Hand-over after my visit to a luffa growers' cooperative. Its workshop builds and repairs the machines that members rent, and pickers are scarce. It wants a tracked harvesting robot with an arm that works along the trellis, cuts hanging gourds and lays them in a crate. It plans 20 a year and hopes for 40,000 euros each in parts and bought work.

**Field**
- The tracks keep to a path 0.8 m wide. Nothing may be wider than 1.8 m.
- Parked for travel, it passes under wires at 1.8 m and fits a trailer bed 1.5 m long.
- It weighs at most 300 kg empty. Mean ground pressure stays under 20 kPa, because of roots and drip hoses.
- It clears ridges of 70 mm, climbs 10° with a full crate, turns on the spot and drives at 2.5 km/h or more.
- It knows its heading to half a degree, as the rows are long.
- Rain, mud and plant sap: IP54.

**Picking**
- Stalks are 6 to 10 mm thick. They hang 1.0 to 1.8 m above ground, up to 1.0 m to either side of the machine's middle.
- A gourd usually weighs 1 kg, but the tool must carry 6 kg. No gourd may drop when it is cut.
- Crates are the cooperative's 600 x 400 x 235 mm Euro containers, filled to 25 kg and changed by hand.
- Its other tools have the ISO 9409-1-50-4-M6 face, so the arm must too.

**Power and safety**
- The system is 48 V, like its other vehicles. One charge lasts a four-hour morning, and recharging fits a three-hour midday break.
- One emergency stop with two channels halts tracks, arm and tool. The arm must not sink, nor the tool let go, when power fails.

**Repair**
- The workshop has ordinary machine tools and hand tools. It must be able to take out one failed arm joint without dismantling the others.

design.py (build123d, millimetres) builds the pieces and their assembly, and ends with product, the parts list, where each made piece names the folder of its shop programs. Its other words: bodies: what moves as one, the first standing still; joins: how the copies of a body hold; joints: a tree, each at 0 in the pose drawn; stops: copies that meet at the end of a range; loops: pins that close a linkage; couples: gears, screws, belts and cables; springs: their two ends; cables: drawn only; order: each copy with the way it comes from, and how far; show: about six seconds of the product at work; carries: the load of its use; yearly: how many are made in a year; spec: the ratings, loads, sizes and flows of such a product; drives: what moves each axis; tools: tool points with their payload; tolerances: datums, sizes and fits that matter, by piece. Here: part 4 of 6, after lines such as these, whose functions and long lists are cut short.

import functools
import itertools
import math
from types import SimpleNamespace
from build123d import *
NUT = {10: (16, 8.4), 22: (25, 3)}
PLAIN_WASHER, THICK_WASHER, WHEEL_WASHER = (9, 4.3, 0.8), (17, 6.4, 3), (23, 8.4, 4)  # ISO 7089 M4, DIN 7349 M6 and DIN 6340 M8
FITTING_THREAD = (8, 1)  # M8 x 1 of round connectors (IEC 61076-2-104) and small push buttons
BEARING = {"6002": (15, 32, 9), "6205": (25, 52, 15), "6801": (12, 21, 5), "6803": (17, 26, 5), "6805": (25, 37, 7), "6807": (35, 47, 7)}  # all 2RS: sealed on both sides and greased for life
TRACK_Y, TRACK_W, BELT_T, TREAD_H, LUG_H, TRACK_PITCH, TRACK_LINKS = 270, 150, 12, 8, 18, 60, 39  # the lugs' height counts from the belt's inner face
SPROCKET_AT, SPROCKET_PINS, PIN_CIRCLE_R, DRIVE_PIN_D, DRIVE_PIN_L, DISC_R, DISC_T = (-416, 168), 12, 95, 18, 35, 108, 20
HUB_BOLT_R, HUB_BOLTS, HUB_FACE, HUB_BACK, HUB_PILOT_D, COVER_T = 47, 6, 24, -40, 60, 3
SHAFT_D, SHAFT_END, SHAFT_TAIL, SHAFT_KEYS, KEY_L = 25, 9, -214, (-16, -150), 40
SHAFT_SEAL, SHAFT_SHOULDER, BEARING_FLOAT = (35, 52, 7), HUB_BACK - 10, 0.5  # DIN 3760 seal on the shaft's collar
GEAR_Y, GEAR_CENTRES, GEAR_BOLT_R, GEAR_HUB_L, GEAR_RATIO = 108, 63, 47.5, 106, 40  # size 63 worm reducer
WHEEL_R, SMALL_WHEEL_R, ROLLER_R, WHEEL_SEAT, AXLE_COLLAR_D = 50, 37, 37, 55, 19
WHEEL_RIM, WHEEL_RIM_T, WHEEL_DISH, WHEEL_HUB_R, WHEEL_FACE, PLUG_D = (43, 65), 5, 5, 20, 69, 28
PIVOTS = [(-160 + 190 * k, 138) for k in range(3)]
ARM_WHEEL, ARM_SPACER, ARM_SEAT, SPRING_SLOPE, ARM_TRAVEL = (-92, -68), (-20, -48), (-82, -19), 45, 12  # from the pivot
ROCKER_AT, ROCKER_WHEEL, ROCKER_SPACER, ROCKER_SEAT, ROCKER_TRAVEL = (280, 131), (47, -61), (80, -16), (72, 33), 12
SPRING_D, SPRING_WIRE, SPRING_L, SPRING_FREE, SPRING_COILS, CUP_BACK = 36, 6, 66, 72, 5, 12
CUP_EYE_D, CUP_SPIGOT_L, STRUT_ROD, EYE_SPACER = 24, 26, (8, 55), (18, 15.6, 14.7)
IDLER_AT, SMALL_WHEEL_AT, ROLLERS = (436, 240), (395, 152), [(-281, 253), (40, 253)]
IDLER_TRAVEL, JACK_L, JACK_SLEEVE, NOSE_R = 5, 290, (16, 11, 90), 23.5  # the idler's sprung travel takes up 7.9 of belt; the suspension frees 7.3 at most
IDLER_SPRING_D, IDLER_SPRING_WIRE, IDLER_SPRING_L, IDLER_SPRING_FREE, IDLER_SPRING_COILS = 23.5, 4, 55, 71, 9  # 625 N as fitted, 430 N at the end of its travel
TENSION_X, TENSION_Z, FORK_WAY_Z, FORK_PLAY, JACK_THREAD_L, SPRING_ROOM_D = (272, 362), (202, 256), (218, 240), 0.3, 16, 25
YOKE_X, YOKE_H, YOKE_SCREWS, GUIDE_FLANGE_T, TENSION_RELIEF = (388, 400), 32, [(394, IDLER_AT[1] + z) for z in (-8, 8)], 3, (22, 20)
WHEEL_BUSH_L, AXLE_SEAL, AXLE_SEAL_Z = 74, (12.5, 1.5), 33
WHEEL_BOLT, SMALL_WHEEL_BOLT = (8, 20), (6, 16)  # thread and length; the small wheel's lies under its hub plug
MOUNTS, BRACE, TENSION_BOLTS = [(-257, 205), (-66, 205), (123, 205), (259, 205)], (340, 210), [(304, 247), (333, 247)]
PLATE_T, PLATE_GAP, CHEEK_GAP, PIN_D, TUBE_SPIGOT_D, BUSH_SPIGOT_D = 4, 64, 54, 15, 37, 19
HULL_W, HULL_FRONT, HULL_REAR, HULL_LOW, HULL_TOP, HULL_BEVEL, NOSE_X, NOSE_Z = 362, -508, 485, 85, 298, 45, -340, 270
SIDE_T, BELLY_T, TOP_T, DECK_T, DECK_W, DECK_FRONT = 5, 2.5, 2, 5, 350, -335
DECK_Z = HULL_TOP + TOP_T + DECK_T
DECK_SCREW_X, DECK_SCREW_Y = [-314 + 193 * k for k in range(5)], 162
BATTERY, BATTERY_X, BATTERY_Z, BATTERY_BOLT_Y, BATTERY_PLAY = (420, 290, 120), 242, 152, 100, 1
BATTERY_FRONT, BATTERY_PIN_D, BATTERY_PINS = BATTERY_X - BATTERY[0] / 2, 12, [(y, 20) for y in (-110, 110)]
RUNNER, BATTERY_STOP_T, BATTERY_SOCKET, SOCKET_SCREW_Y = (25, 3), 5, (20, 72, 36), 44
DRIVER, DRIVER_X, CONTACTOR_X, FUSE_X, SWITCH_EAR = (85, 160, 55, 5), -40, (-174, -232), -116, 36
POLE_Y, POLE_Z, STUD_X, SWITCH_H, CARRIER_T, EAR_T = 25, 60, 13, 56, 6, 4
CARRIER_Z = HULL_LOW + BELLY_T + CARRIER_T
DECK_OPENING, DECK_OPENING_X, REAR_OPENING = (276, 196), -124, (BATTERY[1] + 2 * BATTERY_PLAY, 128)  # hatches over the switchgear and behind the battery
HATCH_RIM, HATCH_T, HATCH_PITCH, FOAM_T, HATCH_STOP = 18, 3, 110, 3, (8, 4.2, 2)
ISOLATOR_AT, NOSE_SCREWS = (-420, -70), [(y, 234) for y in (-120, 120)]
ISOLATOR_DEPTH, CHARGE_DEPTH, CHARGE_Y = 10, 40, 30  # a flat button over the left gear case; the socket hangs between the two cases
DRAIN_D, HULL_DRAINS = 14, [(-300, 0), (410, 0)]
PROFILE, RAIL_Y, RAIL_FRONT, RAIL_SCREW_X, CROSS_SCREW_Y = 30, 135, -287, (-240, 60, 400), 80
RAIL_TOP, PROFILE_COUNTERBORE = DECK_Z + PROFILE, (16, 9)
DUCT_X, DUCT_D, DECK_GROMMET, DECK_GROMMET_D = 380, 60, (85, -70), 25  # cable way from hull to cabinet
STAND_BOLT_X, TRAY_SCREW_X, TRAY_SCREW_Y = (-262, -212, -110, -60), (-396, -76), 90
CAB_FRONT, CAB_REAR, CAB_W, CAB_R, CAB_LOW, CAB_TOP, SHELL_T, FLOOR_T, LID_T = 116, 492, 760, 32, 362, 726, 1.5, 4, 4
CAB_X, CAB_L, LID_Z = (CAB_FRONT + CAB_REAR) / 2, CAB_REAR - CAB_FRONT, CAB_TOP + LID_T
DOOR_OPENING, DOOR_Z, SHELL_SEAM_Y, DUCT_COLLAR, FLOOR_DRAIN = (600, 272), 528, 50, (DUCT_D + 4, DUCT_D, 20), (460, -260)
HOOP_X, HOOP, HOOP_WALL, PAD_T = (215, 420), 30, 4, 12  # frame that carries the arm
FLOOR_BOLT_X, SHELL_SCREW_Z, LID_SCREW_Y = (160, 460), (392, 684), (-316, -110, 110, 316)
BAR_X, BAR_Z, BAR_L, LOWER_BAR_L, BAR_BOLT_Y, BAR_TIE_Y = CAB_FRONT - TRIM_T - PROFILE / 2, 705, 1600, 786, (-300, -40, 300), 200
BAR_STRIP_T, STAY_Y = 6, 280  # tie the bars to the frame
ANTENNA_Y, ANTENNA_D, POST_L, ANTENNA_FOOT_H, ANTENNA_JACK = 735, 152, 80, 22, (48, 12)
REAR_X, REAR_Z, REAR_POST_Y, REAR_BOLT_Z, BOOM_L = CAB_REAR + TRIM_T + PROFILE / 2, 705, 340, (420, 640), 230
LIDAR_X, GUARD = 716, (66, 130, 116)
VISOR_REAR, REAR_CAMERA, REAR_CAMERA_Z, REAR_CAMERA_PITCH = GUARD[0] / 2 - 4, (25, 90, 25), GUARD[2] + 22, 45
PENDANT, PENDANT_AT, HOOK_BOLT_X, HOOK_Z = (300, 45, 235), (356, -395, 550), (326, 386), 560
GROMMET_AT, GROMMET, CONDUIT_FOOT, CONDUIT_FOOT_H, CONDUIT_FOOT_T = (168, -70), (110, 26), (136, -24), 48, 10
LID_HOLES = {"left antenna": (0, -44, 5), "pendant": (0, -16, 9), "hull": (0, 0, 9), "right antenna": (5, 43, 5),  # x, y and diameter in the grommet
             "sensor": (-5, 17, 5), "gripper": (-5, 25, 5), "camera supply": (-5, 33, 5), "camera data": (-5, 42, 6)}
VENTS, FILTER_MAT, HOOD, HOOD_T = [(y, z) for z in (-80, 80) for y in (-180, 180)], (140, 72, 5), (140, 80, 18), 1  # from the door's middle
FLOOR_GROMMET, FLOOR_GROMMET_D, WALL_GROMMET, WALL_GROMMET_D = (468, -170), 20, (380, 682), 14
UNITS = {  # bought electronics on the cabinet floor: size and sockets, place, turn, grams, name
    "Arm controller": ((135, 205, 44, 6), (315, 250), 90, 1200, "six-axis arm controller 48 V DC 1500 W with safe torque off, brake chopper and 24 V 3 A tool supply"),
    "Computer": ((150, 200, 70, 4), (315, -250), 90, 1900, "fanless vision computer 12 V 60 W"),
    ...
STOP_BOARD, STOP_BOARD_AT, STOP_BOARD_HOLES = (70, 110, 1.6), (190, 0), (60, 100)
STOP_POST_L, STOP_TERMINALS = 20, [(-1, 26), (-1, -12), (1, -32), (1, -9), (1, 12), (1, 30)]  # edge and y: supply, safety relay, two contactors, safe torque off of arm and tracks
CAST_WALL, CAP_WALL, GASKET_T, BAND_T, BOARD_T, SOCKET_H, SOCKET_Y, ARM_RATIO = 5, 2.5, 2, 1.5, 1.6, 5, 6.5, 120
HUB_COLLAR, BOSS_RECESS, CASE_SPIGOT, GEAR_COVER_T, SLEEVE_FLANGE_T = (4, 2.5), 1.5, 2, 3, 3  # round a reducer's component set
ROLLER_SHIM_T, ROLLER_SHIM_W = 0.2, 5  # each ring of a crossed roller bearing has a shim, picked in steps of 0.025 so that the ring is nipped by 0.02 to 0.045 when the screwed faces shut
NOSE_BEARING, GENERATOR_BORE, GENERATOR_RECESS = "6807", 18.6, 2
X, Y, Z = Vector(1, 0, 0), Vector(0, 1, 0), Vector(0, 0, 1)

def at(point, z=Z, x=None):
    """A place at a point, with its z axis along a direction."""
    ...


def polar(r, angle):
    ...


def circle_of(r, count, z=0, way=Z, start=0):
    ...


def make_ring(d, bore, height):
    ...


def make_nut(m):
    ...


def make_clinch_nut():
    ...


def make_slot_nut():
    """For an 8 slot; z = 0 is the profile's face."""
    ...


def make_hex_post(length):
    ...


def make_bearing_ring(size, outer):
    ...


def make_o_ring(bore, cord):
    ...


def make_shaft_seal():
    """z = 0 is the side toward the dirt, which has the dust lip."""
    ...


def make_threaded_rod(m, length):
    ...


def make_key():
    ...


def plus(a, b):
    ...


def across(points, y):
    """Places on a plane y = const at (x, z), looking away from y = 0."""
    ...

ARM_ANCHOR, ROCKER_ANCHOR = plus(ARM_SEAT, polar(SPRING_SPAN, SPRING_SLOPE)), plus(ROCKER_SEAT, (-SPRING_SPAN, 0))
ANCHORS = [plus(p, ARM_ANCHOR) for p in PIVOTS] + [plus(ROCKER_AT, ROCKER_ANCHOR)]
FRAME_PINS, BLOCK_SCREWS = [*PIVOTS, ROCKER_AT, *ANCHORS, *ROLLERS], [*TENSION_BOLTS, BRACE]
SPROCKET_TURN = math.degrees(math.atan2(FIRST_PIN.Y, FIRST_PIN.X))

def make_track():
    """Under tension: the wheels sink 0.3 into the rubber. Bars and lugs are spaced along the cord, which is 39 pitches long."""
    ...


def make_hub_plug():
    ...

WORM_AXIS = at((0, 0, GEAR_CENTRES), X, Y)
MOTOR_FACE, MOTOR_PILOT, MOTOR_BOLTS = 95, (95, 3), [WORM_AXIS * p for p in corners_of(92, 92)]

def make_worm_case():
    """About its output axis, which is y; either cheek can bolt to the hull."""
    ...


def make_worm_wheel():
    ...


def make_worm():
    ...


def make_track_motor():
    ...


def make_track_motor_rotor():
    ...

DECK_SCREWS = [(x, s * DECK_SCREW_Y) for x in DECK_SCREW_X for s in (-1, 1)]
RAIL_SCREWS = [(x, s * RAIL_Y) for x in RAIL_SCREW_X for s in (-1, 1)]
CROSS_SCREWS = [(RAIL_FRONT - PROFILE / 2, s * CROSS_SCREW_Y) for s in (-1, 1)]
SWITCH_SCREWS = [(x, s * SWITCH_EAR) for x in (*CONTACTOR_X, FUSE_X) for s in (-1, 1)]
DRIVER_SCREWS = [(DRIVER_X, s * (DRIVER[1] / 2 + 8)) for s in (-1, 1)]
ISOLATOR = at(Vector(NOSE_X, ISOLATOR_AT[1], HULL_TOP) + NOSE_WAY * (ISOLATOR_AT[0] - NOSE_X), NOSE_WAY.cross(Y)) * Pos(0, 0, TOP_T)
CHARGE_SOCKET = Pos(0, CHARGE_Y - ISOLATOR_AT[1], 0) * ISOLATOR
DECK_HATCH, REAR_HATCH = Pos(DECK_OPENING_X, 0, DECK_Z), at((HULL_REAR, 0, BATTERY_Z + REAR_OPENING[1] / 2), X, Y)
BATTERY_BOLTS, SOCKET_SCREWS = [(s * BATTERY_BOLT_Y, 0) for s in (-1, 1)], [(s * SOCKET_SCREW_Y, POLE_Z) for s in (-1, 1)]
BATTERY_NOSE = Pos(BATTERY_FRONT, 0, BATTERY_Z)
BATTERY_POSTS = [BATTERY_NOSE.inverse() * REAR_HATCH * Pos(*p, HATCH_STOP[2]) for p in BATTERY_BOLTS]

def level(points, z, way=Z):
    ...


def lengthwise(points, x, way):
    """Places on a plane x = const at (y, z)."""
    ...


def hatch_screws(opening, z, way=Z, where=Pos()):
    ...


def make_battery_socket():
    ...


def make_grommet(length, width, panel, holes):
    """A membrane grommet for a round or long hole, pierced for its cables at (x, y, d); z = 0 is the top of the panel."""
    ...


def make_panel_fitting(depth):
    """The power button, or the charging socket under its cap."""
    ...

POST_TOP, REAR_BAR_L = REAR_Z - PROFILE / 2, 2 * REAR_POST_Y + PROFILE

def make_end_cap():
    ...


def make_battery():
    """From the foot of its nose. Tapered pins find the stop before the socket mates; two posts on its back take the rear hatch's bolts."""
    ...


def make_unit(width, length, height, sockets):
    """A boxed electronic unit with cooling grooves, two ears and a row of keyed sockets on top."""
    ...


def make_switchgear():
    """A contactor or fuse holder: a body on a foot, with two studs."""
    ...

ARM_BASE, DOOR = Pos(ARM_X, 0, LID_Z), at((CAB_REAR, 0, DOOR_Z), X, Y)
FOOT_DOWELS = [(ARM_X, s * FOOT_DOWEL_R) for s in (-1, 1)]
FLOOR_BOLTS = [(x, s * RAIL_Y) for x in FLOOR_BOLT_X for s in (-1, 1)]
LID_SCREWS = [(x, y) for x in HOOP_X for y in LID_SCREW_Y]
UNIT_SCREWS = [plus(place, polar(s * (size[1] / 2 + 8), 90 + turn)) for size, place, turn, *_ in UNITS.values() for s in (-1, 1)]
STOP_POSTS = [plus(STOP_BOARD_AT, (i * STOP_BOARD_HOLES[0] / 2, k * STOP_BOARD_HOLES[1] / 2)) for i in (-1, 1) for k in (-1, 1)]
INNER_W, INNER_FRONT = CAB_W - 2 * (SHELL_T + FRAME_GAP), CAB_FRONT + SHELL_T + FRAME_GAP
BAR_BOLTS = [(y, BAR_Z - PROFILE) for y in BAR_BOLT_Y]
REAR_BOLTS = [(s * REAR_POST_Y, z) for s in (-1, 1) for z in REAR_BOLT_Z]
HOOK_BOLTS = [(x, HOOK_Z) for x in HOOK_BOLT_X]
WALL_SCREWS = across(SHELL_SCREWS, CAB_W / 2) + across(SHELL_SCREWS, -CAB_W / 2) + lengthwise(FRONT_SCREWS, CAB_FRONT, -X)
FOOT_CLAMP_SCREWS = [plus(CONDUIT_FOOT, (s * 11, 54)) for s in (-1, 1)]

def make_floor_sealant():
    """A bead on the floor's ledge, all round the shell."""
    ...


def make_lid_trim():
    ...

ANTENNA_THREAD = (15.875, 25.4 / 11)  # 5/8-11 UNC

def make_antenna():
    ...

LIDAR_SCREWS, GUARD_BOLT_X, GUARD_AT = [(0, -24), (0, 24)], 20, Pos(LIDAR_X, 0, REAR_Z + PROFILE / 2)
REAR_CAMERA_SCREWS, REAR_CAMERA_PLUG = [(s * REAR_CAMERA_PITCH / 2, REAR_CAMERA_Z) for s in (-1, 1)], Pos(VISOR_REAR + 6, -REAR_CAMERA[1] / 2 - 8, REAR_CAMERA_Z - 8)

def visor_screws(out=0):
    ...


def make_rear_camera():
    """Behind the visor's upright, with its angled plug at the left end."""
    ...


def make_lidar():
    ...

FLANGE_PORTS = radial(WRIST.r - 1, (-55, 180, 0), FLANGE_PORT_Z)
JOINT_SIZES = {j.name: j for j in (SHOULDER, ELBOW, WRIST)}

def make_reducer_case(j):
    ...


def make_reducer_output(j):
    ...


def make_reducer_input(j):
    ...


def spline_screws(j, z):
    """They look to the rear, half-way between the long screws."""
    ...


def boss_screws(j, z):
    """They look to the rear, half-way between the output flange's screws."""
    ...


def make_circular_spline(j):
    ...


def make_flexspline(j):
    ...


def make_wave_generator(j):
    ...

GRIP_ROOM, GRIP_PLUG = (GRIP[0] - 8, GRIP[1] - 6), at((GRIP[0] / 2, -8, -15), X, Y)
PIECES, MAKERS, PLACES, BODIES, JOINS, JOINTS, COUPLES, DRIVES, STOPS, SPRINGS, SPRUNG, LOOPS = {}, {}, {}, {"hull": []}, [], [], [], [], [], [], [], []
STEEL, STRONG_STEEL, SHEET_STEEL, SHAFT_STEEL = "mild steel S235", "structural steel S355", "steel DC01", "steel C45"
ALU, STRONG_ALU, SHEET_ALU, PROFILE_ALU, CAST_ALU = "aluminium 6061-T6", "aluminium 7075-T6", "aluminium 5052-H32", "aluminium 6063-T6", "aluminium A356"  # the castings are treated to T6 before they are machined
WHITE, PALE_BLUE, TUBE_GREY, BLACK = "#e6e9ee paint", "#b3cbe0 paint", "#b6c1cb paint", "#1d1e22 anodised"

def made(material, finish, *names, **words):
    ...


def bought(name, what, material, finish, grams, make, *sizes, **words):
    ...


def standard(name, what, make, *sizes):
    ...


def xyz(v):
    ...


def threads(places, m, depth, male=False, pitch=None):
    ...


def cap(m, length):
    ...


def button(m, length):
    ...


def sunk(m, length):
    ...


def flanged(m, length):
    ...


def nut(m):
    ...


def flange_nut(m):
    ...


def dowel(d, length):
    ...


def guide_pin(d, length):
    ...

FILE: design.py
def shim_ring(bore, d=None, t=ROLLER_SHIM_T):
    d = d or bore + 2 * ROLLER_SHIM_W
    return bought(f"Shim ring {bore}x{d}", f"shim ring {bore} x {d} x {t}, steel", "steel", "steel", round((d * d - bore * bore) * t / 162, 1), make_ring, d, bore, t)


def o_ring(name, bore, cord):
    return standard(name, f"ORING {bore}x{cord}", make_o_ring, bore, cord)


def grommet(name, length, width, panel, holes):
    size = f"{length} x {width}" if length > width else width
    return bought(f"{name} grommet", f"membrane grommet {size}, for a panel of {panel:g}", "rubber EPDM", "black rubber", round(length * width / 170), make_grommet, length, width, panel, holes)


def drain(name, panel):
    return bought(f"{name} drain", f"one-way drain grommet {DRAIN_D}, for a panel of {panel:g}", "rubber EPDM", "black rubber", 1, make_grommet, DRAIN_D, DRAIN_D, panel, [])


def hex_post(length):
    return bought(f"Hexagon standoff M3x{length}", f"hexagon standoff M3 x {length}, male and female", "brass", "brass", round(length / 5), make_hex_post, length, threads=threads([Pos()], 3, 8, True) + threads([Pos(0, 0, length)], 3, min(7, length - 2)))


made(STEEL, WHITE, "Hull side", "Belly", "Ledge", "Top cover", "Side plate", "Swing cheek", "Rocker cheek", "Hub cover", "Cabinet floor", "Frame post", "Frame beam", "Front strip", "Arm pad")
made(STRONG_STEEL, WHITE, "Idler fork", "Mirrored fork")
made(STEEL, WHITE, "Switchgear carrier", "Battery runner", "Battery stop", "Bar strip", "Stay", "Duct collar")
made(SHEET_STEEL, WHITE, "Cabinet shell", "Door", "Vent hood", "Pendant hook")
made(STEEL, "zinc steel", "Shaft washer", "Bar spacer", "Shell shim")
made(STEEL, "black paint", "Lidar guard")
made(SHAFT_STEEL, "zinc steel", "Frame pin", "Cheek pin", "Wheel axle", "Shaft sleeve", "Spring guide", "Outer drive pin", "Inner drive pin")
made("stainless steel 303", "stainless steel", "Small axle", "Roller pin")
made(STRONG_ALU, BLACK, "Sprocket hub", "Finger", "Holding finger", "Crosshead")
made("alloy steel 42CrMo4", "zinc steel", "Sprocket shaft")
made("phosphor bronze", "bronze", "Pivot bush", "Wheel bush")
made("spring steel", "#d8321e paint", "Spring", "Idler spring")
made("acetal (POM)", "dark grey plastic", "Roller")
made(ALU, "aluminium", "Road wheel", "Small wheel", "Bearing tube", "Spring cup", "Tension block", "Plate spacer", "Hull spacer", "Bearing housing", "Bearer", "Standoff", "Tool plate", "Hanger", "Box bracket")
made(ALU, "aluminium", "Eye spacer", "Jack sleeve", "Yoke block")
made(ALU, "aluminium", "Antenna post", threads=threads([Pos(0, 0, POST_L + 18)], ANTENNA_THREAD[0], 13, True, ANTENNA_THREAD[1]))
made(ALU, WHITE, "Box back", "Box top", "Box bottom")
made(ALU, BLACK, "Sprocket disc", "Antenna foot")
made(ALU, BLACK, "Tool flange", threads=threads([p * Pos(0, 0, 0.5) for p in FLANGE_PORTS], FITTING_THREAD[0], 8, pitch=FITTING_THREAD[1]))
made(ALU, BLACK, "Gripper body", threads=threads([GRIP_PLUG], FITTING_THREAD[0], 9, pitch=FITTING_THREAD[1]))
made(ALU, PALE_BLUE, "Arm foot")
made(ALU, TUBE_GREY, "Upper tube", "Forearm tube", "Shoulder tube end", "Elbow tube end", "Forearm tube end", "Wrist tube end")
made(CAST_ALU, PALE_BLUE, "Elbow bend")
made(SHEET_ALU, WHITE, "Deck", "Lid", "Box shell", "Deck hatch", "Rear hatch")
made(SHEET_ALU, "aluminium", "Lidar visor")
made(PROFILE_ALU, "aluminium", "Rail", "Cross rail", "Crossbar", "Lower bar", "Rear bar", "Rear post", "Boom", "Holder saddle")
made("stainless steel 304", "stainless steel", "Tray", "Left tray stand", "Right tray stand", "Pad", "Anvil plate", "Pad spring", "Inner pad spring", "Stalk stop")
made("stainless steel 420", "stainless steel", "Blade")
made("rubber EPDM", "black rubber", "Duct sleeve")
made("rubber NBR", "black rubber", "Anvil")  # 90 Shore A
made("foam", "dark grey foam", "Filter mat", "Deck hatch gasket", "Rear hatch gasket", "Door gasket")
made("PA12", "black plastic", "Holder", "Conduit foot", "Conduit clamp")
made("FR4", "green", "Stop board", "Tool board")
for size in JOINT_SIZES:
    made(CAST_ALU, PALE_BLUE, f"{size} housing")
    made("PA12", PALE_BLUE, f"{size} cap")
    made("rubber EPDM", "#8499ac rubber", f"{size} gasket")
    made(ALU, "aluminium", f"{size} motor sleeve", f"{size} cable tube", f"{size} spider")
    made(STRONG_ALU, "aluminium", f"{size} output flange")
    made("alloy steel 42CrMo4", "blackened steel", f"{size} rotor shaft")
    if JOINT_SIZES[size].component_set:
        made(ALU, "aluminium", f"{size} gear case", f"{size} gear cover")
        made(STRONG_ALU, "aluminium", f"{size} bearing cap")
        made("alloy steel 42CrMo4", "blackened steel", f"{size} output hub")
SLOT_NUT = bought("Slot nut", "T-slot nut for profile, slot 8, M6, steel", "steel", "zinc steel", 9, make_slot_nut, threads=threads([Pos(0, 0, -1)], 6, 7))
CLINCH_NUT = standard("Clinch nut M4", "CLINCH M4", make_clinch_nut)
SLOT_WASHER = bought("Thick washer M6", "thick washer DIN7349 M6, 17 x 3", "steel", "zinc steel", 5, make_ring, *THICK_WASHER)  # bridges a profile's slot or a small wheel's bore
HUB_WASHER = bought("Thick washer M8", "thick washer DIN6340 M8, 23 x 4, hardened", "steel", "zinc steel", 11, make_ring, *WHEEL_WASHER)  # bridges a wheel's bore
END_CAP = bought("End cap", "end cap for profile 30 x 30", "PA6", "black plastic", 3, make_end_cap)
HUB_PLUG = bought("Hub plug", f"rubber hole plug {PLUG_D}", "rubber EPDM", "black rubber", 2, make_hub_plug)


# ================================================================ placing, in the order of assembly
def way_of(place, way=Z):
    return (place * Pos(way)).position - place.position


def place(piece, where, body):
    PLACES.setdefault(piece, []).append(where)
    name = f"{piece}-{len(PLACES[piece])}"
    BODIES.setdefault(body, []).append(name)
    return name


def join(kind, one, *others):
    JOINS.extend([other, one, kind] for other in others)


def hinge(name, on, moves, where, **words):
    JOINTS.append({"name": name, "type": "hinge", "on": on, "moves": moves, "at": xyz(where.position), "axis": xyz(way_of(where)), **words})


def slide(name, on, moves, where, **words):
    JOINTS.append({"name": name, "type": "slide", "on": on, "moves": moves, "at": xyz(where.position), "axis": xyz(way_of(where)), **words})


class Bench:
    """A list of assembly steps; what is put on it belongs to its body unless another is named."""

    def __init__(self, name, body):
        self.name, self.body, self.steps = name, body, []

    def step(self, names, way=None, travel=None, **words):
        self.steps.append({"put": names, **({"from": xyz(way), "travel": round(travel)} if way is not None else {}), **words})
        return names

    def put(self, piece, where, way=None, travel=60, body=None, **words):
        return self.step([place(piece, where, body or self.body)], way, travel, **words)[0]

    def drive(self, piece, places, body=None, travel=None, approach=None):
        """Screws, nuts and the like: each comes in along its own axis, after an approach from the side where that is shut."""
        travel = travel or (MAKERS[piece][1][-1] + 8 if "screw" in piece or "bolt" in piece else 20)
        names, by_way = [place(piece, p, body or self.body) for p in places], {}
        for name, p in zip(names, places):
            by_way.setdefault(tuple(xyz(way_of(p))), []).append(name)
        for way, batch in by_way.items():
            if approach is None:
                self.step(batch, way, travel)
            else:
                self.step(batch, path=[xyz(Vector(way) * travel), xyz(approach)])
        return names

    def washered(self, screw, places):
        self.drive(SLOT_WASHER, places)
        self.drive(screw, [p * Pos(0, 0, THICK_WASHER[2]) for p in places])

    def bearing(self, size, where, way, inner, outer, travel=80):
        rings = [standard(f"Bearing {size} {ring} ring", f"BEARING {size}", make_bearing_ring, size, ring == "outer") for ring in ("inner", "outer")]
        return self.step([place(rings[0], where, inner), place(rings[1], where, outer)], way, travel)

    def fit(self, group, way=None, travel=100, **words):
        self.steps.append({"group": group.name, "steps": group.steps})
        self.step(["@" + group.name], way, travel, **words)


def build_hull(robot):
    belly = robot.put("Belly", Pos())
    join("press", belly, *robot.drive(CLINCH_NUT, hatch_screws(REAR_OPENING, -BELLY_T, -Z, REAR_HATCH) + lengthwise(NOSE_SCREWS, HULL_FRONT + BELLY_T, X)))
    join("weld", belly, robot.put("Switchgear carrier", Pos(0, 0, CARRIER_Z), Z, 260))
    sides = [robot.put("Hull side", Pos(0, s * (HULL_W - SIDE_T) / 2, 0), Y * s) for s in (-1, 1)]
    corner = Vector((BATTERY_FRONT + HULL_REAR - BELLY_T) / 2, 0, BATTERY_Z - RUNNER[1])
    runners = [robot.put("Battery runner", at(corner + Y * (s * (REAR_OPENING[0] / 2 + RUNNER[1])), X * s, Z), path=[[-10, 0, 0], [0, 0, 200]]) for s in (-1, 1)]
    join("weld", belly, *runners)
    join("weld", robot.put("Battery stop", BATTERY_NOSE, Z, 200), *runners, *sides)
    for s, side in zip((-1, 1), sides):
        join("weld", side, belly, robot.put("Ledge", Pos(0, s * DECK_SCREW_Y, HULL_TOP), Z))
    join("press", belly, *robot.drive(drain("Hull", BELLY_T), level(HULL_DRAINS, HULL_LOW, -Z)))
    robot.put(bought("Battery socket", "blind-mate drawer connector 60 V 175 A with floating contacts, 2 power and 6 auxiliary poles", "PBT-GF30", "black plastic", 120, make_battery_socket), BATTERY_NOSE, -X)
    robot.drive(cap(4, 8), [BATTERY_NOSE * p for p in lengthwise(SOCKET_SCREWS, -BATTERY_STOP_T - EAR_T, -X)])
    robot.drive(bought("Contactor", "DC contactor 48 V 200 A with mirror contact, coil 24 V 6 W", "PBT-GF30", "black plastic", 430, make_switchgear), [Pos(x, 0, CARRIER_Z) for x in CONTACTOR_X], travel=260)
    robot.put(bought("Main fuse", "fuse 160 A 80 V in holder", "PBT-GF30", "dark grey plastic", 150, make_switchgear), Pos(FUSE_X, 0, CARRIER_Z), Z, 260)
    robot.put(bought("Track controller", "two-channel servo controller 48 V 2 x 60 A with safe torque off, soft start, CAN, brake outputs", "aluminium", BLACK, 1200, make_unit, *DRIVER), Pos(DRIVER_X, 0, CARRIER_Z), Z, 260)
    robot.drive(cap(4, 8), level(SWITCH_SCREWS + DRIVER_SCREWS, CARRIER_Z + EAR_T))

def build_running_gear(robot, s, side):
    out, cheek_v, plate_v = Y * s, CHEEK_GAP / 2 + PLATE_T, PLATE_GAP / 2 + PLATE_T
    wheels = []

    def flat(point, v):
        return Pos(point[0], s * (TRACK_Y + v), point[1])

    def axis(point, v=0, facing=1):
        return at(flat(point, v).position, out * facing, X)

    def hub(name, carrier, point):
        """An axle in its two bearings."""
        group, inner = Bench(f"{name} hub", carrier), cheek_v - BEARING["6002"][2]
        tube, axle = group.put("Bearing tube", axis(point)), group.put("Wheel axle", axis(point), out, 100, name)
        for k in (-1, 1):
            rings = group.bearing("6002", axis(point, k * inner, k), out * k, name, carrier)
            join("press", axle, rings[0])
            join("press", tube, rings[1])
        hinge(name, carrier, name, at(flat(point, 0).position, Y))
        wheels.append((name, "Road wheel", point))
        return group

    def sprung_arm(name, cheek, pivot, wheel, wheel_name, spacer, seat, anchor, travel, lift):
        """Its strut swivels at both eyes, and a rod that slides in the upper cup keeps the spring straight."""
        wheel, spacer, seat, anchor = (plus(pivot, p) for p in (wheel, spacer, seat, anchor))
        along = (flat(anchor, 0).position - flat(seat, 0).position).normalized()
        lower, upper, cups = f"{name} lower cup", f"{name} upper cup", []
        eyes = [Bench(f"{name} seat", lower), Bench(f"{name} anchor", upper)]
        for eye, pin, point, way, body in zip(eyes, ("Cheek pin", "Frame pin"), (seat, anchor), (along, -along), (name, "hull")):
            cups.append(eye.put("Spring cup", at(flat(point, 0).position, way, Y)))
            stop_pin = eye.put(pin, axis(point), out, body=body)
            eye.drive("Eye spacer", [axis(point, k * (CHEEK_GAP / 2 - EYE_SPACER[2] - 0.15), k) for k in (-1, 1)], body, 30)
        strut, foot = Bench(f"{name} strut", lower), flat(seat, 0).position + along * CUP_BACK
        strut.fit(eyes[0])
        join("glue", cups[0], strut.put(guide_pin(*STRUT_ROD), at(foot, along), along, 40))
        SPRINGS.append({"copy": strut.put("Spring", at(foot, along), along, 70, name), "from": [lower, xyz(foot)], "to": [upper, xyz(foot + along * SPRING_L)]})
        strut.fit(eyes[1], along, 40)
        arm = Bench(f"{name} unit", name)
        inner = arm.put(cheek, flat(pivot, PLATE_T / 2 - cheek_v))
        arm.fit(hub(wheel_name, name, wheel), out)
        arm.put("Pivot bush", axis(pivot), out, 100)
        arm.put("Cheek pin", axis(spacer), out, 100)
        arm.fit(strut, out)
        arm.put(cheek, flat(pivot, cheek_v - PLATE_T / 2), out)
        arm.drive(cap(8, 16), [axis(p, k * cheek_v, k) for k in (-1, 1) for p in (spacer, seat)])
        hinge(name, "hull", name, at(flat(pivot, 0).position, Y * lift), range=[0, travel])
        STOPS.extend({"joint": name, "at": end, "between": [inner, stop_pin]} for end in (0, travel))
        hinge(lower, name, lower, at(flat(seat, 0).position, Y))
        slide(upper, lower, upper, at(foot + along * (SPRING_L - CUP_SPIGOT_L), -along))
        LOOPS.append({"between": [upper, "hull"], "at": xyz(flat(anchor, 0).position), "axis": [0, 1, 0]})
        SPRUNG.append(name)
        return arm

    def idler_unit():
        """The yoke slides in the tension block, and its spring keeps the belt taut. The jack carries the spring and both stops: it draws the idler 20 forward to fit the track, and takes up 15 of wear.
        Its jammed nuts and its lock nut lie where the side plates are low, so that an open spanner reaches them from outside; no other screw is loosened."""
        yoke, rod_end = f"{side} idler yoke", YOKE_X[1] + IDLER_TRAVEL + 10 - JACK_L
        foot, height = YOKE_X[0] - IDLER_SPRING_L, NUT[10][1]

        def on_jack(x, way=X):
            return at(flat((x, IDLER_AT[1]), 0).position, way)

        jack = Bench(f"{side} tensioner", "hull")
        jack.put(standard("Jack screw", f"ROD M10x{JACK_L}", make_threaded_rod, 10, JACK_L), on_jack(rod_end, -X))
        end_nut = jack.put(nut(10), on_jack(YOKE_X[1] + IDLER_TRAVEL), X, 20)  # set with strong threadlocker
        bridge = jack.put("Yoke block", flat((0, 0), 0), -X, JACK_L, yoke)
        spring = jack.put("Idler spring", on_jack(foot), -X, JACK_L)
        guide = jack.put("Spring guide", on_jack(foot - GUIDE_FLANGE_T), -X, JACK_L)
        for k in range(2):
            jack.put(nut(10), on_jack(foot - GUIDE_FLANGE_T - k * height, -X), -X, JACK_L)
        jack.put("Tension block", flat((0, 0), 0), -X, JACK_L)
        jack.put("Jack sleeve", on_jack(TENSION_X[0], -X), -X, 180)
        for x in (TENSION_X[0] - JACK_SLEEVE[2], rod_end + 2 + 2 * height, rod_end + 2 + height):
            jack.put(nut(10), on_jack(x, -X), -X, 70)
        unit = Bench(f"{side} idler unit", yoke)
        unit.fit(jack)
        for k, fork in ((-s, "Idler fork"), (s, "Mirrored fork")):
            unit.put(fork, flat((0, 0), k * (cheek_v - PLATE_T / 2)), out * k)
            unit.drive(sunk(5, 16), [axis(p, k * cheek_v, k) * Pos(0, 0, -0.3) for p in YOKE_SCREWS])
            if k != s:
                unit.fit(hub(f"{side} idler", yoke, IDLER_AT), Y, 130)
        slide(yoke, "hull", yoke, on_jack(YOKE_X[0]), range=[0, IDLER_TRAVEL])
        STOPS.extend([{"joint": yoke, "at": 0, "between": [bridge, guide]}, {"joint": yoke, "at": IDLER_TRAVEL, "between": [bridge, end_nut]}])
        SPRINGS.append({"copy": spring, "from": ["hull", xyz(on_jack(foot).position)], "to": [yoke, xyz(on_jack(YOKE_X[0]).position)]})
        return unit

    def fit_wheels(bench, k):
        """The inner wheels (k = -1) or the outer ones."""
        fitted = []
        for name, piece, point in wheels:
            washer, t, bolt = (HUB_WASHER, WHEEL_WASHER[2], WHEEL_BOLT) if piece == "Road wheel" else (SLOT_WASHER, THICK_WASHER[2], SMALL_WHEEL_BOLT)
            fitted.append((name, bench.put(piece, axis(point, 0, k), out * k, body=name)))
            bench.drive(washer, [axis(point, k * WHEEL_SEAT, k)], name)
            bench.drive(flanged(*bolt), [axis(point, k * (WHEEL_SEAT + t), k)], name)
            if k < 0 or not name.endswith(("wheel 1", "wheel 2")):  # the first two outer hubs are open
                join("press", fitted[-1][1], bench.put(HUB_PLUG, axis(point, k * WHEEL_FACE, k), out * k, 20, name))
        return fitted

    frame = Bench(f"{side} suspension", "hull")
    inner_plate = frame.put("Side plate", flat((0, 0), PLATE_T / 2 - plate_v))
    frame.drive("Frame pin", [axis(p) for p in FRAME_PINS if p not in ANCHORS + ROLLERS])
    frame.drive("Roller pin", [axis(p) for p in ROLLERS])
    for k, pivot in enumerate(PIVOTS, 1):
        frame.fit(sprung_arm(f"{side} swing arm {k}", "Swing cheek", pivot, ARM_WHEEL, f"{side} wheel {k}", ARM_SPACER, ARM_SEAT, ARM_ANCHOR, ARM_TRAVEL, 1), out, 130)
    frame.fit(sprung_arm(f"{side} rocker", "Rocker cheek", ROCKER_AT, ROCKER_WHEEL, f"{side} wheel 4", ROCKER_SPACER, ROCKER_SEAT, ROCKER_ANCHOR, ROCKER_TRAVEL, -1), out, 130)
    small = Bench(f"{side} small axle", f"{side} small wheel")
    small.put("Small axle", axis(SMALL_WHEEL_AT))
    small.drive(o_ring("Axle seal", *AXLE_SEAL), [axis(SMALL_WHEEL_AT, k * AXLE_SEAL_Z, k) for k in (-1, 1)], travel=30)
    join("glue", inner_plate, frame.put("Wheel bush", axis(SMALL_WHEEL_AT), out, 100))  # retaining compound keeps it from turning
    frame.fit(small, out, 120)
    hinge(small.body, "hull", small.body, at(flat(SMALL_WHEEL_AT, 0).position, Y))
    wheels.append((small.body, "Small wheel", SMALL_WHEEL_AT))
    runners = []
    for k, point in enumerate(ROLLERS, 1):
        runners.append((f"{side} roller {k}", frame.put("Roller", axis(point), out, 100, f"{side} roller {k}")))
        hinge(f"{side} roller {k}", "hull", f"{side} roller {k}", at(flat(point, 0).position, Y))
    frame.fit(idler_unit(), out, 130)
    frame.drive("Plate spacer", [axis(p, -PLATE_GAP / 2) for p in MOUNTS], travel=100)
    frame.put("Side plate", flat((0, 0), plate_v - PLATE_T / 2), out)
    frame.drive(cap(8, 16), [axis(p, k * plate_v, k) for k in (-1, 1) for p in FRAME_PINS + BLOCK_SCREWS])
    runners += fit_wheels(frame, -1)
    frame.drive(cap(10, 140), [axis(p, plate_v) for p in MOUNTS])
    frame.drive("Hull spacer", [axis(p, -plate_v, -1) for p in MOUNTS], travel=80)
    robot.fit(frame, out)
    robot.drive(flange_nut(10), [axis(p, HULL_W / 2 - SIDE_T - TRACK_Y, -1) for p in MOUNTS], travel=40, approach=Z * 200)

    # Drive: motor, worm reducer, keyed shaft in an outboard bearing, hub and pin sprocket
    sprocket, motor, wall = f"{side} sprocket", f"{side} motor", HULL_W / 2 - TRACK_Y
    gear, reducer, servo = flat(SPROCKET_AT, GEAR_Y - TRACK_Y), f"worm reducer size 63, {GEAR_RATIO} to 1, 145 N m, hollow shaft 25", "servo motor 48 V 2 kW 3000 rpm 6.4 N m with encoder and power-off brake"
    feet = [p for k in (-1, 1) for p in across([polar(GEAR_BOLT_R, 45 + 90 * n) for n in range(4)], k * (HULL_W / 2 - SIDE_T - GEAR_Y))]
    turned = at(flat(SPROCKET_AT, 0).position, out, Plane.XZ.from_local_coords(polar(1, SPROCKET_TURN)))
    face, unit = gear * WORM_AXIS * Pos(0, 0, MOTOR_FACE), Bench(f"{side} gear motor", "hull")
    _, wheel, worm = unit.step([place(bought("Worm reducer case", reducer, "aluminium", "#3f6da8 paint", 3700, make_worm_case, threads=threads(feet, 8, 16) + threads([p * Pos(0, 0, MOTOR_FACE) for p in MOTOR_BOLTS], 8, 12)), gear, "hull"),
                                place(bought("Worm wheel", reducer, "bronze", "bronze", 1900, make_worm_wheel), turned * Pos(0, 0, GEAR_Y - TRACK_Y), sprocket),
                                place(bought("Worm", reducer, "steel", "steel", 600, make_worm), face, motor)])
    by = unit.step([place(bought("Track motor", servo, "aluminium", BLACK, 5600, make_track_motor), face, "hull"), place(bought("Track motor rotor", servo, "steel", "steel", 2600, make_track_motor_rotor), face, motor)], X, 60)
    unit.drive(cap(8, 20), [gear * p * Pos(0, 0, MOTOR_FACE + 12) for p in MOTOR_BOLTS])
    robot.fit(unit, path=[xyz(out * -30), [0, 0, 260]])
    spindle = Bench(f"{side} spindle", sprocket)
    shaft = spindle.put("Sprocket shaft", turned)
    rings = spindle.bearing("6205", axis(SPROCKET_AT, SHAFT_SHOULDER, -1), -out, sprocket, "hull", 180)
    join("press", shaft, rings[0])
    spindle.put("Shaft sleeve", axis(SPROCKET_AT, SHAFT_SHOULDER - BEARING["6205"][2], -1), -out, 180)
    seal = bought("Shaft seal", "rotary shaft seal {} x {} x {}, type AS, nbr".format(*SHAFT_SEAL), "rubber NBR", "black rubber", 15, make_shaft_seal)
    housing = spindle.put("Bearing housing", axis(SPROCKET_AT, wall), -out, 180, "hull")
    join("press", housing, spindle.put(seal, axis(SPROCKET_AT, SHAFT_SHOULDER + BEARING_FLOAT + SHAFT_SEAL[2], -1), out, 70, "hull"))
    key = bought("Key", f"parallel key DIN6885 A 8 x 7 x {KEY_L}, steel C45", "steel C45", "steel", 17, make_key)
    join("press", shaft, *spindle.drive(key, [turned * at((SHAFT_D / 2 - 4, 0, v), X, Z) for v in SHAFT_KEYS], travel=60))
    robot.fit(spindle, out, 320)
    robot.drive(cap(8, 30), [axis(SPROCKET_AT, wall) * p for p in circle_of(GEAR_BOLT_R, 4, 10, start=45)])
    inside = axis(SPROCKET_AT, SHAFT_TAIL - 1, -1)
    robot.put("Shaft washer", inside, body=sprocket, path=[xyz(out * -10), [0, 0, 200]])
    robot.drive(flanged(8, 16), [inside * Pos(0, 0, 4)], sprocket)
    pins = Bench(f"{side} sprocket wheel", sprocket)
    disc = pins.put("Sprocket disc", turned)
    pins.drive("Inner drive pin", [turned * p for p in circle_of(PIN_CIRCLE_R, SPROCKET_PINS, -DISC_T / 2, -Z)])
    pins.drive("Outer drive pin", [turned * p for p in circle_of(PIN_CIRCLE_R, SPROCKET_PINS, DISC_T / 2)])
    pins.drive(cap(8, 60), [turned * p for p in circle_of(PIN_CIRCLE_R, SPROCKET_PINS, DISC_T / 2 + DRIVE_PIN_L - 10)])
    pins.put("Sprocket hub", turned, out, 100)
    robot.fit(pins, out, 140)
    robot.put("Shaft washer", axis(SPROCKET_AT, SHAFT_END + 1), out, 80, sprocket)
    robot.drive(flanged(8, 16), [axis(SPROCKET_AT, SHAFT_END + 5)], sprocket)
    robot.put("Hub cover", turned * Pos(0, 0, HUB_FACE), out, body=sprocket)
    robot.drive(cap(8, 35), [turned * p for p in circle_of(HUB_BOLT_R, HUB_BOLTS, HUB_FACE + COVER_T)], sprocket)
    track = robot.put(bought("Track", f"rubber track belt {TRACK_W} x {TRACK_PITCH} x {TRACK_LINKS}, steel cord", "rubber NR", "#4f4a46 rubber", 7500, make_track), flat((0, 0), 0), in_place="wound")
    fit_wheels(robot, 1)
    hinge(f"{side} track", "hull", sprocket, at(flat(SPROCKET_AT, 0).position, Y))
    hinge(motor, "hull", motor, face)
    COUPLES.append({"follows": motor, "drive": f"{side} track", "ratio": GEAR_RATIO, "between": [worm, wheel], "unit": True})
    COUPLES.extend({"follows": name, "drive": f"{side} track", "between": [runner, disc], "belt": track} for name, runner in runners)
    DRIVES.append({"joint": f"{side} track", "by": by, "rated": 145, "peak": 220, "speed": 425, "brake": True})


def slot_nuts(bench, points, z, facing, along):
    """They slide in from the end of their profile, the farthest first."""
    for point in sorted(points, key=lambda p: Vector(p).dot(along)):
        bench.put(SLOT_NUT, at((*point, z), facing, along), along, 800)


def seat_hatch(bench, name, opening, where, wall):
    join("glue", wall, bench.put(f"{name} gasket", where, way_of(where)))
    bench.drive(bought("Hatch stop", "aluminium round spacer M4 x 2, plain, outside 8", "aluminium", "aluminium", 0.2, make_ring, *HATCH_STOP), hatch_screws(opening, 0, where=where))
    return where * Pos(0, 0, HATCH_STOP[2])


def shut_hatch(robot, name, opening, where, wall, screw):
    robot.put(name, seat_hatch(robot, name, opening, where, wall), way_of(where))
    robot.drive(screw, hatch_screws(opening, HATCH_STOP[2] + HATCH_T, where=where))


def build_deck(robot):
    cover = Bench("cover with button", "hull")
    cover.put("Top cover", Pos())
    cover.drive(bought("Power button", "flat piezo power button M22 x 1 with potted lead, red, IP68, 60 V 0.1 A", "PA6", "#d0262c plastic", 30, make_panel_fitting, ISOLATOR_DEPTH, threads=threads([Pos()], 22, ISOLATOR_DEPTH, True, 1)), [ISOLATOR], travel=50)
    cover.drive(bought("Charging socket", "charging socket M22 x 1 with cap, IP67, 60 V 20 A", "PA6", "black plastic", 35, make_panel_fitting, CHARGE_DEPTH, threads=threads([Pos()], 22, CHARGE_DEPTH, True, 1)), [CHARGE_SOCKET], travel=50)
    cover.drive(bought("Panel nut", "panel nut M22 x 1", "brass", "nickel", 4, make_nut, 22, threads=threads([Pos(0, 0, 3)], 22, 3, pitch=1)), [p * at(-Z * TOP_T, -Z) for p in (ISOLATOR, CHARGE_SOCKET)], travel=80)
    robot.fit(cover, path=[[-10, 0, 10], [0, 0, 120]])  # cover, deck and bearing housings are bedded in a sealant that is not drawn
    robot.drive(button(4, 8), lengthwise(NOSE_SCREWS, HULL_FRONT - TOP_T, -X))
    deck, middle, cross_x = Bench("deck with rails", "hull"), DECK_Z + PROFILE / 2, RAIL_FRONT - PROFILE / 2
    plate = deck.put("Deck", Pos(0, 0, DECK_Z))
    join("press", plate, *deck.drive(CLINCH_NUT, hatch_screws(DECK_OPENING, -DECK_T, -Z, DECK_HATCH)))
    join("press", plate, deck.put(grommet("Deck", DECK_GROMMET_D, DECK_GROMMET_D, DECK_T, [(0, 0, 9)]), Pos(*DECK_GROMMET, DECK_Z), Z, 20))
    join("glue", plate, deck.put("Duct sleeve", Pos(DUCT_X, 0, DECK_Z), Z))
    for s in (-1, 1):
        deck.put("Rail", at((RAIL_FRONT, s * RAIL_Y, middle), X, Z), Z)
    cross = deck.put("Cross rail", at((cross_x, -RAIL_Y - PROFILE / 2, middle), Y, Z), Z)
    stand_bolts = [(x, s * RAIL_Y) for x in STAND_BOLT_X for s in (-1, 1)]
    slot_nuts(deck, RAIL_SCREWS, DECK_Z, -Z, X)
    slot_nuts(deck, CROSS_SCREWS, DECK_Z, -Z, Y)
    deck.drive(button(6, 12), level(RAIL_SCREWS + CROSS_SCREWS, DECK_Z - DECK_T, -Z))
    join("press", cross, *deck.drive(END_CAP, [across([(cross_x, middle)], s * (RAIL_Y + PROFILE / 2))[0] for s in (-1, 1)]))
    robot.fit(deck, Z)
    robot.drive(button(6, 16), level(DECK_SCREWS, DECK_Z))
    robot.put(bought("Battery", "LiFePO4 battery pack 48 V 50 Ah with protection, thermistor, remote isolator and fused charging port", "steel", "#27497a paint", 24000, make_battery, threads=threads(BATTERY_POSTS, 6, 16)), BATTERY_NOSE, X, 520)
    shut_hatch(robot, "Deck hatch", DECK_OPENING, DECK_HATCH, plate, button(4, 12))
    shut_hatch(robot, "Rear hatch", REAR_OPENING, REAR_HATCH, "Belly-1", button(4, 10))
    robot.drive(flanged(6, 16), [REAR_HATCH * p for p in level(BATTERY_BOLTS, HATCH_STOP[2] + HATCH_T)])
    slot_nuts(robot, stand_bolts + FLOOR_BOLTS, RAIL_TOP, Z, X)
    for stand in ("Left tray stand", "Right tray stand"):
        robot.put(stand, Pos(), Z, 120)
    robot.drive(cap(6, 10), level(stand_bolts, RAIL_TOP + 3))

def build_cabinet(robot):
    def shim(screws):
        robot.step([place("Shell shim", at((p * Pos(0, 0, -SHELL_T)).position, way_of(p), Z), "hull") for p in screws], Z, CAB_TOP - CAB_LOW)

    frame = Bench("cabinet frame", "hull")
    floor = frame.put("Cabinet floor", Pos(0, 0, CAB_LOW))
    join("weld", floor, frame.put("Front strip", Pos(INNER_FRONT, 0, CAB_LOW), Z), frame.put("Duct collar", Pos(DUCT_X, 0, CAB_LOW), Z))
    beams = []
    for x in HOOP_X:
        posts = frame.drive("Frame post", [at((x, s * y, CAB_LOW), Z, Y * s) for s in (-1, 1) for y in (RAIL_Y, (INNER_W - HOOP) / 2)], travel=400)
        beams.append(frame.put("Frame beam", at((x, -INNER_W / 2, CAB_TOP - HOOP / 2), Y, Z), Z))
        join("weld", floor, *posts)
        join("weld", beams[-1], *posts)
    pad = frame.put("Arm pad", Pos(0, 0, CAB_TOP), Z)
    join("weld", pad, *beams)
    stays = [frame.put("Stay", Pos(0, s * STAY_Y, 0), -X) for s in (-1, 1)]
    join("weld", beams[0], *stays)
    join("weld", frame.put("Bar strip", Pos(INNER_FRONT, 0, BAR_Z - PROFILE), -X), *stays)
    robot.drive("Bearer", [Pos(0, s * RAIL_Y, 0) for s in (-1, 1)], travel=120)
    robot.fit(frame, Z)
    robot.drive(cap(6, 35), level(FLOOR_BOLTS, CAB_LOW))
    for name, (size, point, turn, grams, what) in UNITS.items():
        robot.put(bought(name, what, "aluminium", "dark grey paint", grams, make_unit, *size), Pos(*point, CAB_LOW) * Rot(0, 0, turn), path=[[0, 0, 120], [400, 0, 0]])
    robot.drive(cap(4, 8), level(UNIT_SCREWS, CAB_LOW + EAR_T), travel=120, approach=X * 400)
    robot.drive(hex_post(STOP_POST_L), level(STOP_POSTS, CAB_LOW), travel=100, approach=X * 400)
    robot.put("Stop board", Pos(*STOP_BOARD_AT, CAB_LOW + STOP_POST_L), path=[[0, 0, 100], [400, 0, 0]])
    robot.drive(cap(3, 6), level(STOP_POSTS, CAB_LOW + STOP_POST_L + STOP_BOARD[2]), travel=100, approach=X * 400)
    case = Bench("cabinet case", "hull")
    shell = case.put("Cabinet shell", Pos())
    join("press", shell, *case.drive(CLINCH_NUT, hatch_screws(DOOR_OPENING, -SHELL_T, -Z, DOOR)))
    join("glue", shell, case.put(bought("Lid trim", "self-adhesive rubber sealing band 20 x 4", "rubber EPDM", "black rubber", 200, make_lid_trim), Pos(CAB_X, 0, CAB_TOP), in_place="wound"))
    case.put("Pendant hook", Pos(PENDANT_AT[0], -CAB_W / 2, HOOK_Z), -Y)
    case.drive(button(6, 10), across(HOOK_BOLTS, -CAB_W / 2 - 2))
    case.drive(flange_nut(6), [at((x, SHELL_T - CAB_W / 2, z), Y) for x, z in HOOK_BOLTS])
    case.drive("Bar spacer", lengthwise(REAR_BOLTS, CAB_REAR, X))
    rear, boom_x = Bench("rear frame", "hull"), REAR_X + PROFILE / 2
    bar = rear.put("Rear bar", at((REAR_X, -REAR_POST_Y - PROFILE / 2, REAR_Z), Y, Z))
    rear.drive("Rear post", [at((REAR_X, s * REAR_POST_Y, REAR_Z - PROFILE / 2), -Z, X) for s in (-1, 1)])
    boom = rear.put("Boom", at((boom_x, 0, REAR_Z), X, Z), X)
    rear.drive(button(8, 35), [*level([(REAR_X, s * REAR_POST_Y) for s in (-1, 1)], REAR_Z + 6), at((REAR_X - 6, 0, REAR_Z), -X)])
    case.fit(rear, X)
    case.washered(button(6, 45), lengthwise(REAR_BOLTS, boom_x, X))
    case.drive(flange_nut(6), lengthwise(REAR_BOLTS, CAB_REAR - SHELL_T, -X))
    robot.fit(case, Z, 400)
    for z in SHELL_SCREW_Z:
        row = [p for p in WALL_SCREWS if round(p.position.Z) == z]
        robot.drive(standard("Washer M4", "ISO7089 M4", make_ring, *PLAIN_WASHER), row)
        robot.drive(button(4, 12), [p * Pos(0, 0, PLAIN_WASHER[2]) for p in row])
        shim(row)
    robot.drive("Bar spacer", lengthwise(BAR_BOLTS, CAB_FRONT, -X))
    lower = robot.put("Lower bar", at((BAR_X, -LOWER_BAR_L / 2, BAR_Z - PROFILE), Y, Z), -X)
    robot.washered(button(6, 50), lengthwise(BAR_BOLTS, BAR_X - PROFILE / 2, -X))
    shim(lengthwise(BAR_BOLTS, CAB_FRONT, -X))
    join("press", floor, *robot.drive(grommet("Floor", FLOOR_GROMMET_D, FLOOR_GROMMET_D, FLOOR_T, [(0, -3, 5), (0, 3, 5)]), level([FLOOR_GROMMET], CAB_LOW), travel=400))
    join("press", floor, *robot.drive(drain("Floor", FLOOR_T), level([FLOOR_DRAIN], CAB_LOW - FLOOR_T, -Z)))
    join("press", shell, *robot.drive(grommet("Wall", WALL_GROMMET_D, WALL_GROMMET_D, SHELL_T, [(0, 0, 5)]), across([WALL_GROMMET], -CAB_W / 2)))
    join("glue", robot.put(bought("Floor sealant", "bead of neutral silicone sealant", "silicone", "dark grey rubber", 12, make_floor_sealant), Pos(CAB_X, 0, CAB_LOW), in_place="poured"), floor, shell)
    leaf, seat = Bench("door with vents", "hull"), seat_hatch(robot, "Door", DOOR_OPENING, DOOR, shell)
    door = leaf.put("Door", seat)
    join("weld", door, *leaf.drive("Vent hood", [seat * Pos(*p, SHELL_T) for p in VENTS]))  # TIG, along roof and cheeks and up the two corners
    join("glue", door, *leaf.drive("Filter mat", [seat * at((*p, 0), -Z, X) for p in VENTS]))
    robot.fit(leaf, X)
    robot.drive(button(4, 8), hatch_screws(DOOR_OPENING, SHELL_T, where=seat))
    roof = Bench("lid with nuts", "hull")
    lid = roof.put("Lid", Pos(0, 0, LID_Z))
    join("press", lid, *roof.drive(CLINCH_NUT, level(FOOT_CLAMP_SCREWS, CAB_TOP, -Z)))
    robot.fit(roof, Z)  # lid and arm foot are bedded in a sealant that is not drawn
    robot.drive(button(4, 10), level(LID_SCREWS, LID_Z))
    join("press", lid, robot.put(grommet("Lid", *GROMMET, LID_T, list(LID_HOLES.values())), Pos(*GROMMET_AT, LID_Z), Z, 20))
    join("press", pad, *robot.drive(dowel(8, 24), level(FOOT_DOWELS, CAB_TOP - 12), travel=40))

    # Lidar on its boom
    top, guard_bolts = REAR_Z + PROFILE / 2, [(LIDAR_X + s * GUARD_BOLT_X, 0) for s in (-1, 1)]
    slot_nuts(robot, guard_bolts, top, Z, X)
    robot.put("Lidar guard", GUARD_AT, Z)
    robot.drive(cap(6, 10), level(guard_bolts, top + 3))
    robot.put(bought("Lidar", "2D scanning lidar 24 V 4 W, IP67", "aluminium", "black plastic", 250, make_lidar, threads=threads(level(LIDAR_SCREWS, 0, -Z), 4, 8)), GUARD_AT * Pos(0, 0, 3), X, 80)
    robot.drive(button(4, 10), [GUARD_AT * p for p in level(LIDAR_SCREWS, 0, -Z)])
    robot.put("Lidar visor", GUARD_AT, Z)
    robot.drive(button(3, 6), [GUARD_AT * p for p in visor_screws(2.2)])
    robot.put(bought("Rear camera", "depth camera 90 x 25 x 25, USB 5 V 2 W, IP65", "aluminium", "aluminium", 75, make_rear_camera, threads=threads(lengthwise(REAR_CAMERA_SCREWS, VISOR_REAR, -X), 3, 6)), GUARD_AT, X)
    robot.drive(button(3, 6), [GUARD_AT * p for p in lengthwise(REAR_CAMERA_SCREWS, VISOR_REAR - 2, -X)])
    join("press", boom, *robot.drive(END_CAP, [at((boom_x + BOOM_L, 0, REAR_Z), X, Z)]))

    # Crossbar with its antennas
    mast = Bench("antenna bar", "hull")
    crossbar = mast.put("Crossbar", at((BAR_X, -BAR_L / 2, BAR_Z), Y, Z))
    seats = level([(BAR_X, s * ANTENNA_Y) for s in (-1, 1)], BAR_Z + PROFILE / 2)
    mast.drive("Antenna foot", seats)
    mast.drive("Antenna post", [p * Pos(0, 0, ANTENNA_FOOT_H) for p in seats])
    mast.washered(cap(6, 65), [p * at(-Z * PROFILE, -Z) for p in seats])
    antenna = bought("Antenna", "GNSS survey antenna 152, 5/8-11 mount, TNC", "ASA", "white plastic", 400, make_antenna, threads=threads([at((0, 0, 0), -Z)], ANTENNA_THREAD[0], 21, pitch=ANTENNA_THREAD[1]))
    mast.drive(antenna, [p * Pos(0, 0, ANTENNA_FOOT_H + POST_L) * Rot(0, 0, turn) for p, turn in zip(seats, (0, 180))], travel=40)
    bolts = [(BAR_X, s * BAR_TIE_Y) for s in (-1, 1)]
    slot_nuts(robot, bolts, BAR_Z - PROFILE / 2, Z, Y)
    robot.fit(mast, Z, 200)
    robot.washered(flanged(6, 40), level(bolts, BAR_Z + PROFILE / 2))
    for profile, x, z, length in ((crossbar, BAR_X, BAR_Z, BAR_L), (lower, BAR_X, BAR_Z - PROFILE, LOWER_BAR_L), (bar, REAR_X, REAR_Z, REAR_BAR_L)):
        join("press", profile, *robot.drive(END_CAP, [across([(x, z)], s * length / 2)[0] for s in (-1, 1)]))
    robot.put("Conduit foot", Pos(*CONDUIT_FOOT, LID_Z), Z)
    robot.drive(button(4, 16), level(FOOT_CLAMP_SCREWS, LID_Z + CONDUIT_FOOT_T))


def press_rear_bearing(bench, j, frame, shaft, rotor, link):
    """It goes on the rotor shaft up to the shoulder, before the motor sleeve slides over it."""
    rings = bench.bearing(j.bearing, frame * Pos(0, 0, j.rear + 2), -way_of(frame), rotor, link, 40)
    join("press", shaft, rings[0])


def fit_housed_reducer(drive, j, frame, out, driven, rotor):
    """The wrists' reducer with the rotor shaft on it. It returns wave generator, flexspline and shaft."""
    reducer, size = f"strain wave reducer, compact high-torque hollow unit {j.frame}, {ARM_RATIO} to 1, repeated peak {j.peak} N m, crossed roller bearing", j.name
    _, flexspline, generator = drive.step([
        place(bought(f"{size} circular spline", reducer, "alloy steel", "grey steel", j.grams[0], make_reducer_case, j), frame, drive.body),
        place(bought(f"{size} flexspline", reducer, "alloy steel", "bright steel", j.grams[1], make_reducer_output, j, threads=threads(circle_of(j.out_r, j.out_bolts[0], j.face), j.out_bolts[1], 11)), out, driven),
        place(bought(f"{size} wave generator", reducer, "alloy steel", "bright steel", j.grams[2], make_reducer_input, j, threads=threads(circle_of(j.in_r, j.in_bolts[0], j.input_end, -Z), j.in_bolts[1], 6.6)), frame, rotor)])
    shaft = drive.put(f"{size} rotor shaft", frame, -way_of(frame), body=rotor)
    drive.drive(cap(*j.in_bolts[1:]), [frame * p for p in circle_of(j.in_r, j.in_bolts[0], j.hub_end, -Z)], rotor)
    press_rear_bearing(drive, j, frame, shaft, rotor, drive.body)
    return generator, flexspline, shaft


def fit_component_set(drive, j, frame, out, driven, rotor):
    """The large joints' reducer, stacked from the output end to the rotor shaft. It returns wave generator, flexspline and shaft."""
    reducer, size, front = f"strain wave reducer, high-torque cup component set {j.frame}, {j.spline_d} across, {ARM_RATIO} to 1, repeated peak {j.peak} N m, bored wave generator", j.name, way_of(frame)
    rollers, race = f"crossed roller bearing {j.out_d} x {j.roller_d} x {j.roller_w}, split outer ring, static {j.roller_kn} kN", frame * Pos(0, 0, j.roller_z)
    drive.put(f"{size} bearing cap", frame)
    drive.step([place(bought(f"{size} roller bearing inner ring", rollers, "bearing steel", "bright steel", j.roller_grams[0], make_ring, j.roller_pitch, j.out_d, j.roller_w), race, driven),
                place(bought(f"{size} roller bearing outer ring", rollers, "bearing steel", "bright steel", j.roller_grams[1], make_ring, j.roller_d, j.roller_pitch + 0.1, j.roller_w), race, drive.body)], -front, 30)
    drive.put(shim_ring(j.roller_d - 2 * ROLLER_SHIM_W), race * Pos(0, 0, -ROLLER_SHIM_T), -front, 30)
    drive.put(f"{size} output hub", out, -front, 30, driven)
    flexspline = drive.put(bought(f"{size} flexspline", reducer, "alloy steel", "bright steel", j.grams[1], make_flexspline, j), out, -front, 30, driven)
    drive.drive(cap(*j.boss_bolts[1:]), [out * p for p in boss_screws(j, j.boss_z - j.boss[2])], driven, 60)
    drive.put(f"{size} gear case", frame, -front)
    drive.put(bought(f"{size} circular spline", reducer, "alloy steel", "grey steel", j.grams[0], make_circular_spline, j), frame, -front, 40)
    spindle, (bore, d, width) = Bench(f"{rotor} spindle", rotor), BEARING[NOSE_BEARING]
    shaft = spindle.put(f"{size} rotor shaft", frame)
    press_rear_bearing(spindle, j, frame, shaft, rotor, drive.body)
    rings = spindle.step([place(bought(f"Bearing {NOSE_BEARING} {ring} ring", f"sealed ball bearing {NOSE_BEARING}-2RS, {bore} x {d} x {width}", "bearing steel", "bright steel", grams, make_bearing_ring, NOSE_BEARING, ring == "outer"),
                                frame * Pos(0, 0, j.input_end + 0.5), body) for ring, grams, body in (("inner", 11, rotor), ("outer", 18, drive.body))], front, 20)
    join("press", shaft, rings[0])
    join("press", spindle.put(f"{size} gear cover", frame, front, 20, drive.body), rings[1])
    generator = spindle.put(bought(f"{size} wave generator", reducer, "alloy steel", "bright steel", j.grams[2], make_wave_generator, j), frame, front, 20)
    spindle.drive(cap(*j.in_bolts[1:]), [frame * p for p in circle_of(j.in_r, j.in_bolts[0], j.spline_z + j.spline_w)])
    drive.fit(spindle, -front)
    drive.drive(cap(*j.spline_bolts[1:]), [frame * p for p in spline_screws(j, j.spline_z - GEAR_COVER_T)], travel=50)
    return generator, flexspline, shaft
